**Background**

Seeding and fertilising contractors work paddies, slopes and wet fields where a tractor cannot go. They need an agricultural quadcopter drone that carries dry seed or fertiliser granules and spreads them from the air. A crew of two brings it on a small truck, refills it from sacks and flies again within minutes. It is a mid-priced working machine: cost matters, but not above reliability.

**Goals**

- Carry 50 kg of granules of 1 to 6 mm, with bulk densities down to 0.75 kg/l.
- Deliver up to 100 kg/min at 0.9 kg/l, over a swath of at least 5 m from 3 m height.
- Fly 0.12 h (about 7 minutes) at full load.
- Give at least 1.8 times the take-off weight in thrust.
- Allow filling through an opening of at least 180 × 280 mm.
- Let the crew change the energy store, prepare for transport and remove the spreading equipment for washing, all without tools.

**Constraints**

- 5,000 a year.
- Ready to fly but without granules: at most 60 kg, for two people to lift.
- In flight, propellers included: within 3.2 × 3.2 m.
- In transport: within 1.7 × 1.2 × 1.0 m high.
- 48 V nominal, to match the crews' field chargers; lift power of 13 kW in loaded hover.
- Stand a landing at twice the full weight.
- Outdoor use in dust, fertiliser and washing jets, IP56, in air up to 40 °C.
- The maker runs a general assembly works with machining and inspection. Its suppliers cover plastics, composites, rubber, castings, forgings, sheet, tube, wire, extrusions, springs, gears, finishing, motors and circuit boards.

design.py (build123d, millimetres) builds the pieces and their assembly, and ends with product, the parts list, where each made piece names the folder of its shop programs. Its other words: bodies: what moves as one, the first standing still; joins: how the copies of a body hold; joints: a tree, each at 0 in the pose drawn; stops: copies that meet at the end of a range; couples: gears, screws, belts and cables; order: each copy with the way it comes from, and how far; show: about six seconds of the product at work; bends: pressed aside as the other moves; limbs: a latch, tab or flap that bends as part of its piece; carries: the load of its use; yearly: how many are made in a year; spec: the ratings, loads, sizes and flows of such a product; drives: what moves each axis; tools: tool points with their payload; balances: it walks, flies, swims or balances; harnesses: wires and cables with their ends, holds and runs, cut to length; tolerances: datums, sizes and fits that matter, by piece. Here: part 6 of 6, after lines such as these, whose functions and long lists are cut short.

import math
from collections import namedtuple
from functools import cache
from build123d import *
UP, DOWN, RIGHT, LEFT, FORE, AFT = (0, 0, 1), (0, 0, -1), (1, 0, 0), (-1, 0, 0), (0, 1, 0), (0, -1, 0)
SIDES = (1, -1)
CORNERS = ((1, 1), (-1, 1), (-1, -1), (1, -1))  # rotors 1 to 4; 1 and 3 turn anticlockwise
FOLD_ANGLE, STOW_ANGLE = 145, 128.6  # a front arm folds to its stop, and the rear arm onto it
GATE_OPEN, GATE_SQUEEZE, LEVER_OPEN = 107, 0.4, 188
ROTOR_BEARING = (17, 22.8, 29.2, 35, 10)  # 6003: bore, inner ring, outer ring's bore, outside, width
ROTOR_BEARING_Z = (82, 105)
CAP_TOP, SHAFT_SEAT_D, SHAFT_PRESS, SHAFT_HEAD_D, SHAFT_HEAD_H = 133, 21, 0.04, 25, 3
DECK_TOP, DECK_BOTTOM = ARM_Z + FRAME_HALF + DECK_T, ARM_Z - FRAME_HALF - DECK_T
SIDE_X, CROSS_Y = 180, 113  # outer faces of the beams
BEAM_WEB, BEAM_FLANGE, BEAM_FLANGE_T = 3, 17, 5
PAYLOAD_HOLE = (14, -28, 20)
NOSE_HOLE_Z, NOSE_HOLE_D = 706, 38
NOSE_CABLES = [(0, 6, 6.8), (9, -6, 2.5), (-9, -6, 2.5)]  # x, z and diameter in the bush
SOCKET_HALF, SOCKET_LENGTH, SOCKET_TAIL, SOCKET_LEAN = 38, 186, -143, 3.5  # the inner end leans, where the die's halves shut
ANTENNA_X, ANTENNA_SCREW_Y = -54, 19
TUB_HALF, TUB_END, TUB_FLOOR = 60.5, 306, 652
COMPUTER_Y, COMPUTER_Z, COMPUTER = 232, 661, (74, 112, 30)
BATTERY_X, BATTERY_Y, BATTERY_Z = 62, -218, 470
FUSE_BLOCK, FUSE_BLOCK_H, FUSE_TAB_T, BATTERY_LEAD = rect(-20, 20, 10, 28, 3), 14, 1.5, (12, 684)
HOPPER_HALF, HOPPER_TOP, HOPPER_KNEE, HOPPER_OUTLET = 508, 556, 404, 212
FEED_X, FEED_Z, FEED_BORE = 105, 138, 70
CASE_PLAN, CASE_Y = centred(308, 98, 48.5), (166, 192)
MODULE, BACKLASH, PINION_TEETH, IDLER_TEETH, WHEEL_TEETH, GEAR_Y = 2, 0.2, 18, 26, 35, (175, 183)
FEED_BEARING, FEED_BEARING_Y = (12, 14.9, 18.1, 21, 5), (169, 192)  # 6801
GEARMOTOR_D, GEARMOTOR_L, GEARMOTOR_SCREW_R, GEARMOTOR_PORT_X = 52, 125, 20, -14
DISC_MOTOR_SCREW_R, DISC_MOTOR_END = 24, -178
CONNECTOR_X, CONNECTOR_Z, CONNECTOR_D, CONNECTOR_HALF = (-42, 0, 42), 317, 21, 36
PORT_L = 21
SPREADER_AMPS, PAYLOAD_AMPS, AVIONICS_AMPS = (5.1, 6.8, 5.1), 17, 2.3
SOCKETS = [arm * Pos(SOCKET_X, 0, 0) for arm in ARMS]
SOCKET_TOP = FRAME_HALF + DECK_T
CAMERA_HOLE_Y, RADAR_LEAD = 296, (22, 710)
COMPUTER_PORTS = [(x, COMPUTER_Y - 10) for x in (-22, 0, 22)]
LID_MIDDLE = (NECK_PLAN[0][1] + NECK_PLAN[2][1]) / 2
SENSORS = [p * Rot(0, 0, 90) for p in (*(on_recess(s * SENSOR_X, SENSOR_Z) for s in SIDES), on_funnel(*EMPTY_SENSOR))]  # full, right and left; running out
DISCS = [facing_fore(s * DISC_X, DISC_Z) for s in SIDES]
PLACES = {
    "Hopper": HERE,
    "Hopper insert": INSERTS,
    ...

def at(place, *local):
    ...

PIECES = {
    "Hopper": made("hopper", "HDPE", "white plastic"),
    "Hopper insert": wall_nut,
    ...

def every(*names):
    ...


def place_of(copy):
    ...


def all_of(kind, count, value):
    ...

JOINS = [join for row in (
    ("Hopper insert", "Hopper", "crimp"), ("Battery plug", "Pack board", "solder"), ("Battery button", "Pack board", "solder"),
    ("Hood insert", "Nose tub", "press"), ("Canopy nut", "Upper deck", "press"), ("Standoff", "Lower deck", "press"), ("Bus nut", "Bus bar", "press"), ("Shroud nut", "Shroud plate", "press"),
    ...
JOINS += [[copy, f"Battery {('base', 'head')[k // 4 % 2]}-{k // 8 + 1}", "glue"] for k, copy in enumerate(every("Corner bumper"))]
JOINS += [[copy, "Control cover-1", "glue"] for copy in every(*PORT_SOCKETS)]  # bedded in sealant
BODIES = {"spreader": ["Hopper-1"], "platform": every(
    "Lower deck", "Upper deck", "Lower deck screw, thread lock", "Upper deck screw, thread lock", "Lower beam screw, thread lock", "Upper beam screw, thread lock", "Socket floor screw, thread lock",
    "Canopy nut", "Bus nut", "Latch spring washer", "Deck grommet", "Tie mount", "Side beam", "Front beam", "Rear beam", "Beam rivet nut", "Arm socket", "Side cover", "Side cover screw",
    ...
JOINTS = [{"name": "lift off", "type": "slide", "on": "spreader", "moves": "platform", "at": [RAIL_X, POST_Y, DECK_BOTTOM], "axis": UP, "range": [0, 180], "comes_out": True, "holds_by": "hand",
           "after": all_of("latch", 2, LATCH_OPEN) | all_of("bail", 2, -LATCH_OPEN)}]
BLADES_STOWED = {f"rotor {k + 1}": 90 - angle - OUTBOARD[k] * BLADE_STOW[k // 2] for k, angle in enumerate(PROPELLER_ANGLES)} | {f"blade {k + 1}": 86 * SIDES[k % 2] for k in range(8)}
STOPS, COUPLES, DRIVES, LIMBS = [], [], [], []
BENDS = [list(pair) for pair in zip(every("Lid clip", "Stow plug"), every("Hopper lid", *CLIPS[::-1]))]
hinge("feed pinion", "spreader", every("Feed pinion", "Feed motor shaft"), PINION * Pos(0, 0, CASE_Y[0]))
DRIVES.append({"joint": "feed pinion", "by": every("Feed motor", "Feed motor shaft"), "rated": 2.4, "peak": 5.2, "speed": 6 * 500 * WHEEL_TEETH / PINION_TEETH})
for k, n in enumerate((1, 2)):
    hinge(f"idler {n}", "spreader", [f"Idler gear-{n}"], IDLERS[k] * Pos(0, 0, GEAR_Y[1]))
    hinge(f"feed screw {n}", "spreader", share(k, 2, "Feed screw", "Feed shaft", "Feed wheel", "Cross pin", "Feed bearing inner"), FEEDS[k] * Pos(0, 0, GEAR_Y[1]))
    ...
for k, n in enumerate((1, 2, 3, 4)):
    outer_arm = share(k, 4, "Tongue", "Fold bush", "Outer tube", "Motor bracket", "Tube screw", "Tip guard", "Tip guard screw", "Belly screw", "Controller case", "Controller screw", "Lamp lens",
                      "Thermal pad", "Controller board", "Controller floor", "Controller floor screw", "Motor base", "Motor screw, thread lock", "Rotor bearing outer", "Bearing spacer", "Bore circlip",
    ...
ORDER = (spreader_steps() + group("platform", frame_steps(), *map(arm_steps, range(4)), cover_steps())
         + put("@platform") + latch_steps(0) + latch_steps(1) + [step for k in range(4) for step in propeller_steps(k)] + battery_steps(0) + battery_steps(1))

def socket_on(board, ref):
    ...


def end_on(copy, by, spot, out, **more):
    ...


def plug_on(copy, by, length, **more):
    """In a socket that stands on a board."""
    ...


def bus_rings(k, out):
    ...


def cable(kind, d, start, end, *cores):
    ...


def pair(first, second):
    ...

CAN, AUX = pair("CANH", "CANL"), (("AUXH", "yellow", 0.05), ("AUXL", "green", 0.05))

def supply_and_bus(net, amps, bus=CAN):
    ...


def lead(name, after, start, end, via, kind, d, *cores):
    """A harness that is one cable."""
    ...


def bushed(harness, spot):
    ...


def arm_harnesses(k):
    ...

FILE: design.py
def avionics_harnesses():
    port = lambda k, exit: end_on("Flight computer-1", "M12 8" if k == 1 else "M12 4", (*COMPUTER_PORTS[k], COMPUTER_Z + COMPUTER[2]), UP, exit=exit, keyed="coding D, A and B", fitted_in_place=True)
    kind, last = ("4x0.34 screened cable", 4.6), "Side beam-2"
    fused = {name: end_on("Fuse block-1", "lead", at(PLACES["Fuse block"][0], x, FUSE_BLOCK[2][1], FUSE_BLOCK_H / 2), FORE) for name, x in (("large fuse", 6), ("small fuse", -12))}
    through_bush = [[x, CROSS_Y - BEAM_WEB / 2, NOSE_HOLE_Z + z] for x, z, _ in NOSE_CABLES]
    doubled = [(net, colour, AVIONICS_AMPS / 2) for net, colour in (("+12V", "red"), ("+12V", "pink"), ("GND", "black"), ("GND", "grey"))]
    harnesses = [
        {"name": "Hub feed", "after": last, "ends": fused | {"minus": bus_rings(4, FORE)["minus"], "payload": socket_on("Hub board-1", "J1"), "avionics": socket_on("Hub board-1", "J10")},
         "runs": [["large fuse", 100, "payload"], ["payload", 80, "minus"], ["minus", 80, "avionics"], ["avionics", 100, "small fuse"]],
         "wires": [["PAYLOAD", "large fuse.1", "payload.2", "AWG12 red silicone", PAYLOAD_AMPS], ["GND", "minus.1", "payload.1", "AWG12 black silicone", PAYLOAD_AMPS],
                   ["VIN", "small fuse.1", "avionics.2", "AWG16 red silicone", 0.7], ["GND", "minus.1", "avionics.1", "AWG16 black silicone", 5]]},
        bushed(lead("Computer", last, socket_on("Hub board-1", "J3"), port(1, AFT), [74, "bush", 105], "8x0.25 screened twisted pair cable", NOSE_CABLES[0][2], *doubled, *CAN, *AUX), through_bush[0]),
        lead("Radar", last, port(2, FORE), end_on("Radar-1", "lead", (RADAR_LEAD[0], TUB_END, RADAR_LEAD[1]), AFT), [80], *kind, *supply_and_bus("+12V", 0.9)),
        lead("Cameras", last, port(0, FORE), end_on("Camera unit-1", "lead", (-30, 336, 615), AFT), [170, [-30, CAMERA_HOLE_Y, 680], [-30, CAMERA_HOLE_Y, TUB_FLOOR]], *kind, *supply_and_bus("+12V", 0.4, pair("ETH+", "ETH-"))),
    ]
    for k, side in enumerate(SIDES):
        aerial = end_on(f"Antenna-{k + 1}", "lead", at(SOCKETS[k], ANTENNA_X, 0, SOCKET_TOP - 3), DOWN)
        receiver = end_on("Flight computer-1", "SMA", (side * 16, COMPUTER_Y - COMPUTER[1] / 2 - 4, COMPUTER_Z + 14), AFT, fitted_in_place=True)
        via = [300, at(SOCKETS[k], -SOCKET_LENGTH / 2, 0, 30), at(SOCKETS[k], -SOCKET_LENGTH, 0, 28), [side * 60, 50, 720], "bush", 57]
        harnesses.append(bushed(lead(f"Antenna {k + 1}", last, aerial, receiver, via, "coax RG316", NOSE_CABLES[k + 1][2]), through_bush[k + 1]))
        contacts = end_on(f"Battery socket-{k + 1}", "lead", (side * BATTERY_X + BATTERY_LEAD[0], 10 - CROSS_Y, BATTERY_LEAD[1]), FORE)
        harnesses.append(lead(f"Battery {k + 1}", last, contacts, socket_on("Hub board-1", f"J{k + 8}"), [140 + 5 * side, [side * BATTERY_X + BATTERY_LEAD[0], -50, 672]], "2x0.14 twisted pair cable", 3, *AUX))
    return harnesses


SENSOR_CABLE = ("3x0.14 cable", 3.2, ("+5V", "red", 0.01), ("GND", "black", 0.01))


def spreader_harnesses():
    last, kind = "Inline connector-3", ("4x0.75 twisted pair silicone cable", 6)
    connectors = every("Inline connector")
    half = lambda k, up: end_on(connectors[k], "mould", at(place_of(connectors[k]), 0, up * CONNECTOR_HALF, 0), (0, 0, up))
    cores = [supply_and_bus(f"MOTOR{k + 1}", amps) for k, amps in enumerate(SPREADER_AMPS)]
    harnesses = [
        {"name": "Spreader", "after": last, "ends": {f"port {k}": plug_on(copy, "M12 power 4", PORT_L, exit=DOWN, keyed="labels") for k, copy in enumerate(every("Motor socket"))} | {f"motor {k}": half(k, 1) for k in range(3)},
         "holds": {"neck": {"at": [0, -80, 420], "along": DOWN}, "fork": {"at": [0, -74, 402], "along": DOWN}},
         "runs": [*([f"port {k}", length, "neck"] for k, length in enumerate((75, 68, 75))), {"via": ["neck", 18, "fork"], "cover": "ties"},
                  *(["fork", length, f"motor {k}"] for k, length in enumerate((72, 55, 72)))],
         "cables": [cable(*kind, f"port {k}", f"motor {k}", *cores[k]) for k in range(3)]},
        lead("Feed motor", last, half(1, -1), end_on("Feed motor-1", "lead", (0, CASE_Y[0] - GEARMOTOR_L, FEED_Z), AFT), [215, [0, -50, 200], [0, -20, 148]], *kind, *cores[1]),
        lead("Payload", "@platform", socket_on("Hub board-1", "J2") | {"after": "Side beam-2"}, plug_on("Payload socket-1", "M17 4", PORT_L, exit=UP, amps=26),
             [620, [*PAYLOAD_HOLE[:2], DECK_BOTTOM + 30], [*PAYLOAD_HOLE[:2], DECK_BOTTOM]], "4x1.5 twisted pair silicone cable", 8.8,
             ("PAYLOAD>+48V", "red 2.5 mm2", PAYLOAD_AMPS), ("GND", "black 2.5 mm2", PAYLOAD_AMPS), *pair("AUXH>CANH", "AUXL>CANL")),
        lead("Level 3", last, end_on("Level sensor-3", "lead", at(SENSORS[2], 0, -11.5, 6), RIGHT), end_on("Feed motor-1", "M8 3", (GEARMOTOR_PORT_X, CASE_Y[0] - GEARMOTOR_L - 8, FEED_Z), AFT),
             [125, [-22, -38, 190]], *SENSOR_CABLE, ("EMPTY", "white", 0.001)),
    ]
    for k, side in enumerate(SIDES):
        motor = end_on(f"Disc motor-{k + 1}", "lead", at(DISCS[k], 0, -33, DISC_MOTOR_END - 1), UP)
        harnesses.append(lead(f"Disc motor {k + 1}", last, half(1 + side, -1), motor, [215, [side * 62, -70, 255], [side * 103, -125, 238]], *kind, *cores[1 + side]))
        sensor = end_on(f"Level sensor-{k + 1}", "lead", at(SENSORS[k], -11.5, 0, 6), DOWN)
        port = plug_on(f"Sensor socket-{2 - k}", "M8 3", PORT_L)
        harnesses.append(lead(f"Level {k + 1}", last, port, sensor, [140, [side * 52, -105, 495], [side * 66, -70, 462]], *SENSOR_CABLE, (f"SENSOR{2 - k}", "white", 0.001)))
    return harnesses


FEED_LENGTHS = {1: (160, 125, 115), -1: (100, 72, 125)}  # plus, minus and CAN, to the front and the rear arms
HARNESSES = [harness for k in range(4) for harness in arm_harnesses(k)] + avionics_harnesses() + spreader_harnesses()


def running(turns, spreading):
    rotors = {f"rotor {k + 1}": 360 * turns * sx * sy for k, (sx, sy) in enumerate(CORNERS)}
    return {**rotors, "feed pinion": -700 * spreading, "disc 1": -1440 * spreading, "disc 2": 1440 * spreading}


HALF_STOWED, STOWED = (all_of("arm", 4, rear) | all_of("arm", 2, FOLD_ANGLE) for rear in (60, STOW_ANGLE))
MAKING_READY = [
    (all_of("gate", 4, -GATE_SQUEEZE), 0.05), (BLADES_STOWED | all_of("lever", 4, 100), 0.5), (all_of("gate", 4, GATE_OPEN), 0.3), (HALF_STOWED, 0.7), (STOWED, 0.3), (HALF_STOWED, 0.3), (all_of("arm", 4, 0), 0.7),
    (all_of("gate", 4, -GATE_SQUEEZE) | all_of("lid", 2, 180), 0.5), (dict.fromkeys(BLADES_STOWED, 0) | all_of("lever", 4, 0) | all_of("lid", 2, 0), 0.5), (all_of("gate", 4, 0), 0.05), (running(2, 0), 1),
]

K6 = [0, 0.012]

product = {
    "name": "Agricultural seeding quadcopter drone",
    "yearly": 5000,
    "pieces": PIECES,
    "bodies": BODIES,
    "joins": JOINS,
    "joints": JOINTS,
    "stops": STOPS,
    "couples": COUPLES,
    "drives": DRIVES,
    "bends": BENDS,
    "limbs": LIMBS,
    "balances": True,
    "tools": [{"on": "Hopper-1", "at": [0, LID_MIDDLE, HOPPER_TOP], "payload_kg": 50}],
    "carries": [{"on": ["Hopper-1"], "newtons": 490}],
    "harnesses": HARNESSES,
    "order": ORDER,
    "tolerances": {
        "Rotor cap": {"features": [{"at": [SHAFT_SEAT_D / 2, 0, CAP_TOP - 6], "size": "JS6"}]},
        "Rotor shaft": {"features": [{"at": [(SHAFT_SEAT_D + SHAFT_PRESS) / 2, 0, CAP_TOP - 6], "size": "js5"}, {"at": [ROTOR_BEARING[0] / 2, 0, ROTOR_BEARING_Z[1]], "size": K6}]},
        "Motor base": {"features": [{"at": [ROTOR_BEARING[3] / 2, 0, ROTOR_BEARING_Z[1]], "size": "JS7"}]},
        "Feed shaft": {"features": [{"at": [0, FEED_BEARING[0] / 2, GEAR_Y[0]], "size": K6}]},
    },
    "show": [{"move": move, "seconds": seconds} for move, seconds in MAKING_READY] + [{"move": running(9, 2), "seconds": 2.5, "steady": True}],
    "spec": {"grams": 50000, "volts": 48, "watts": 13000, "run_hours": 0.12, "ip": 56, "use": "outdoor", "rpm": 1650},
}
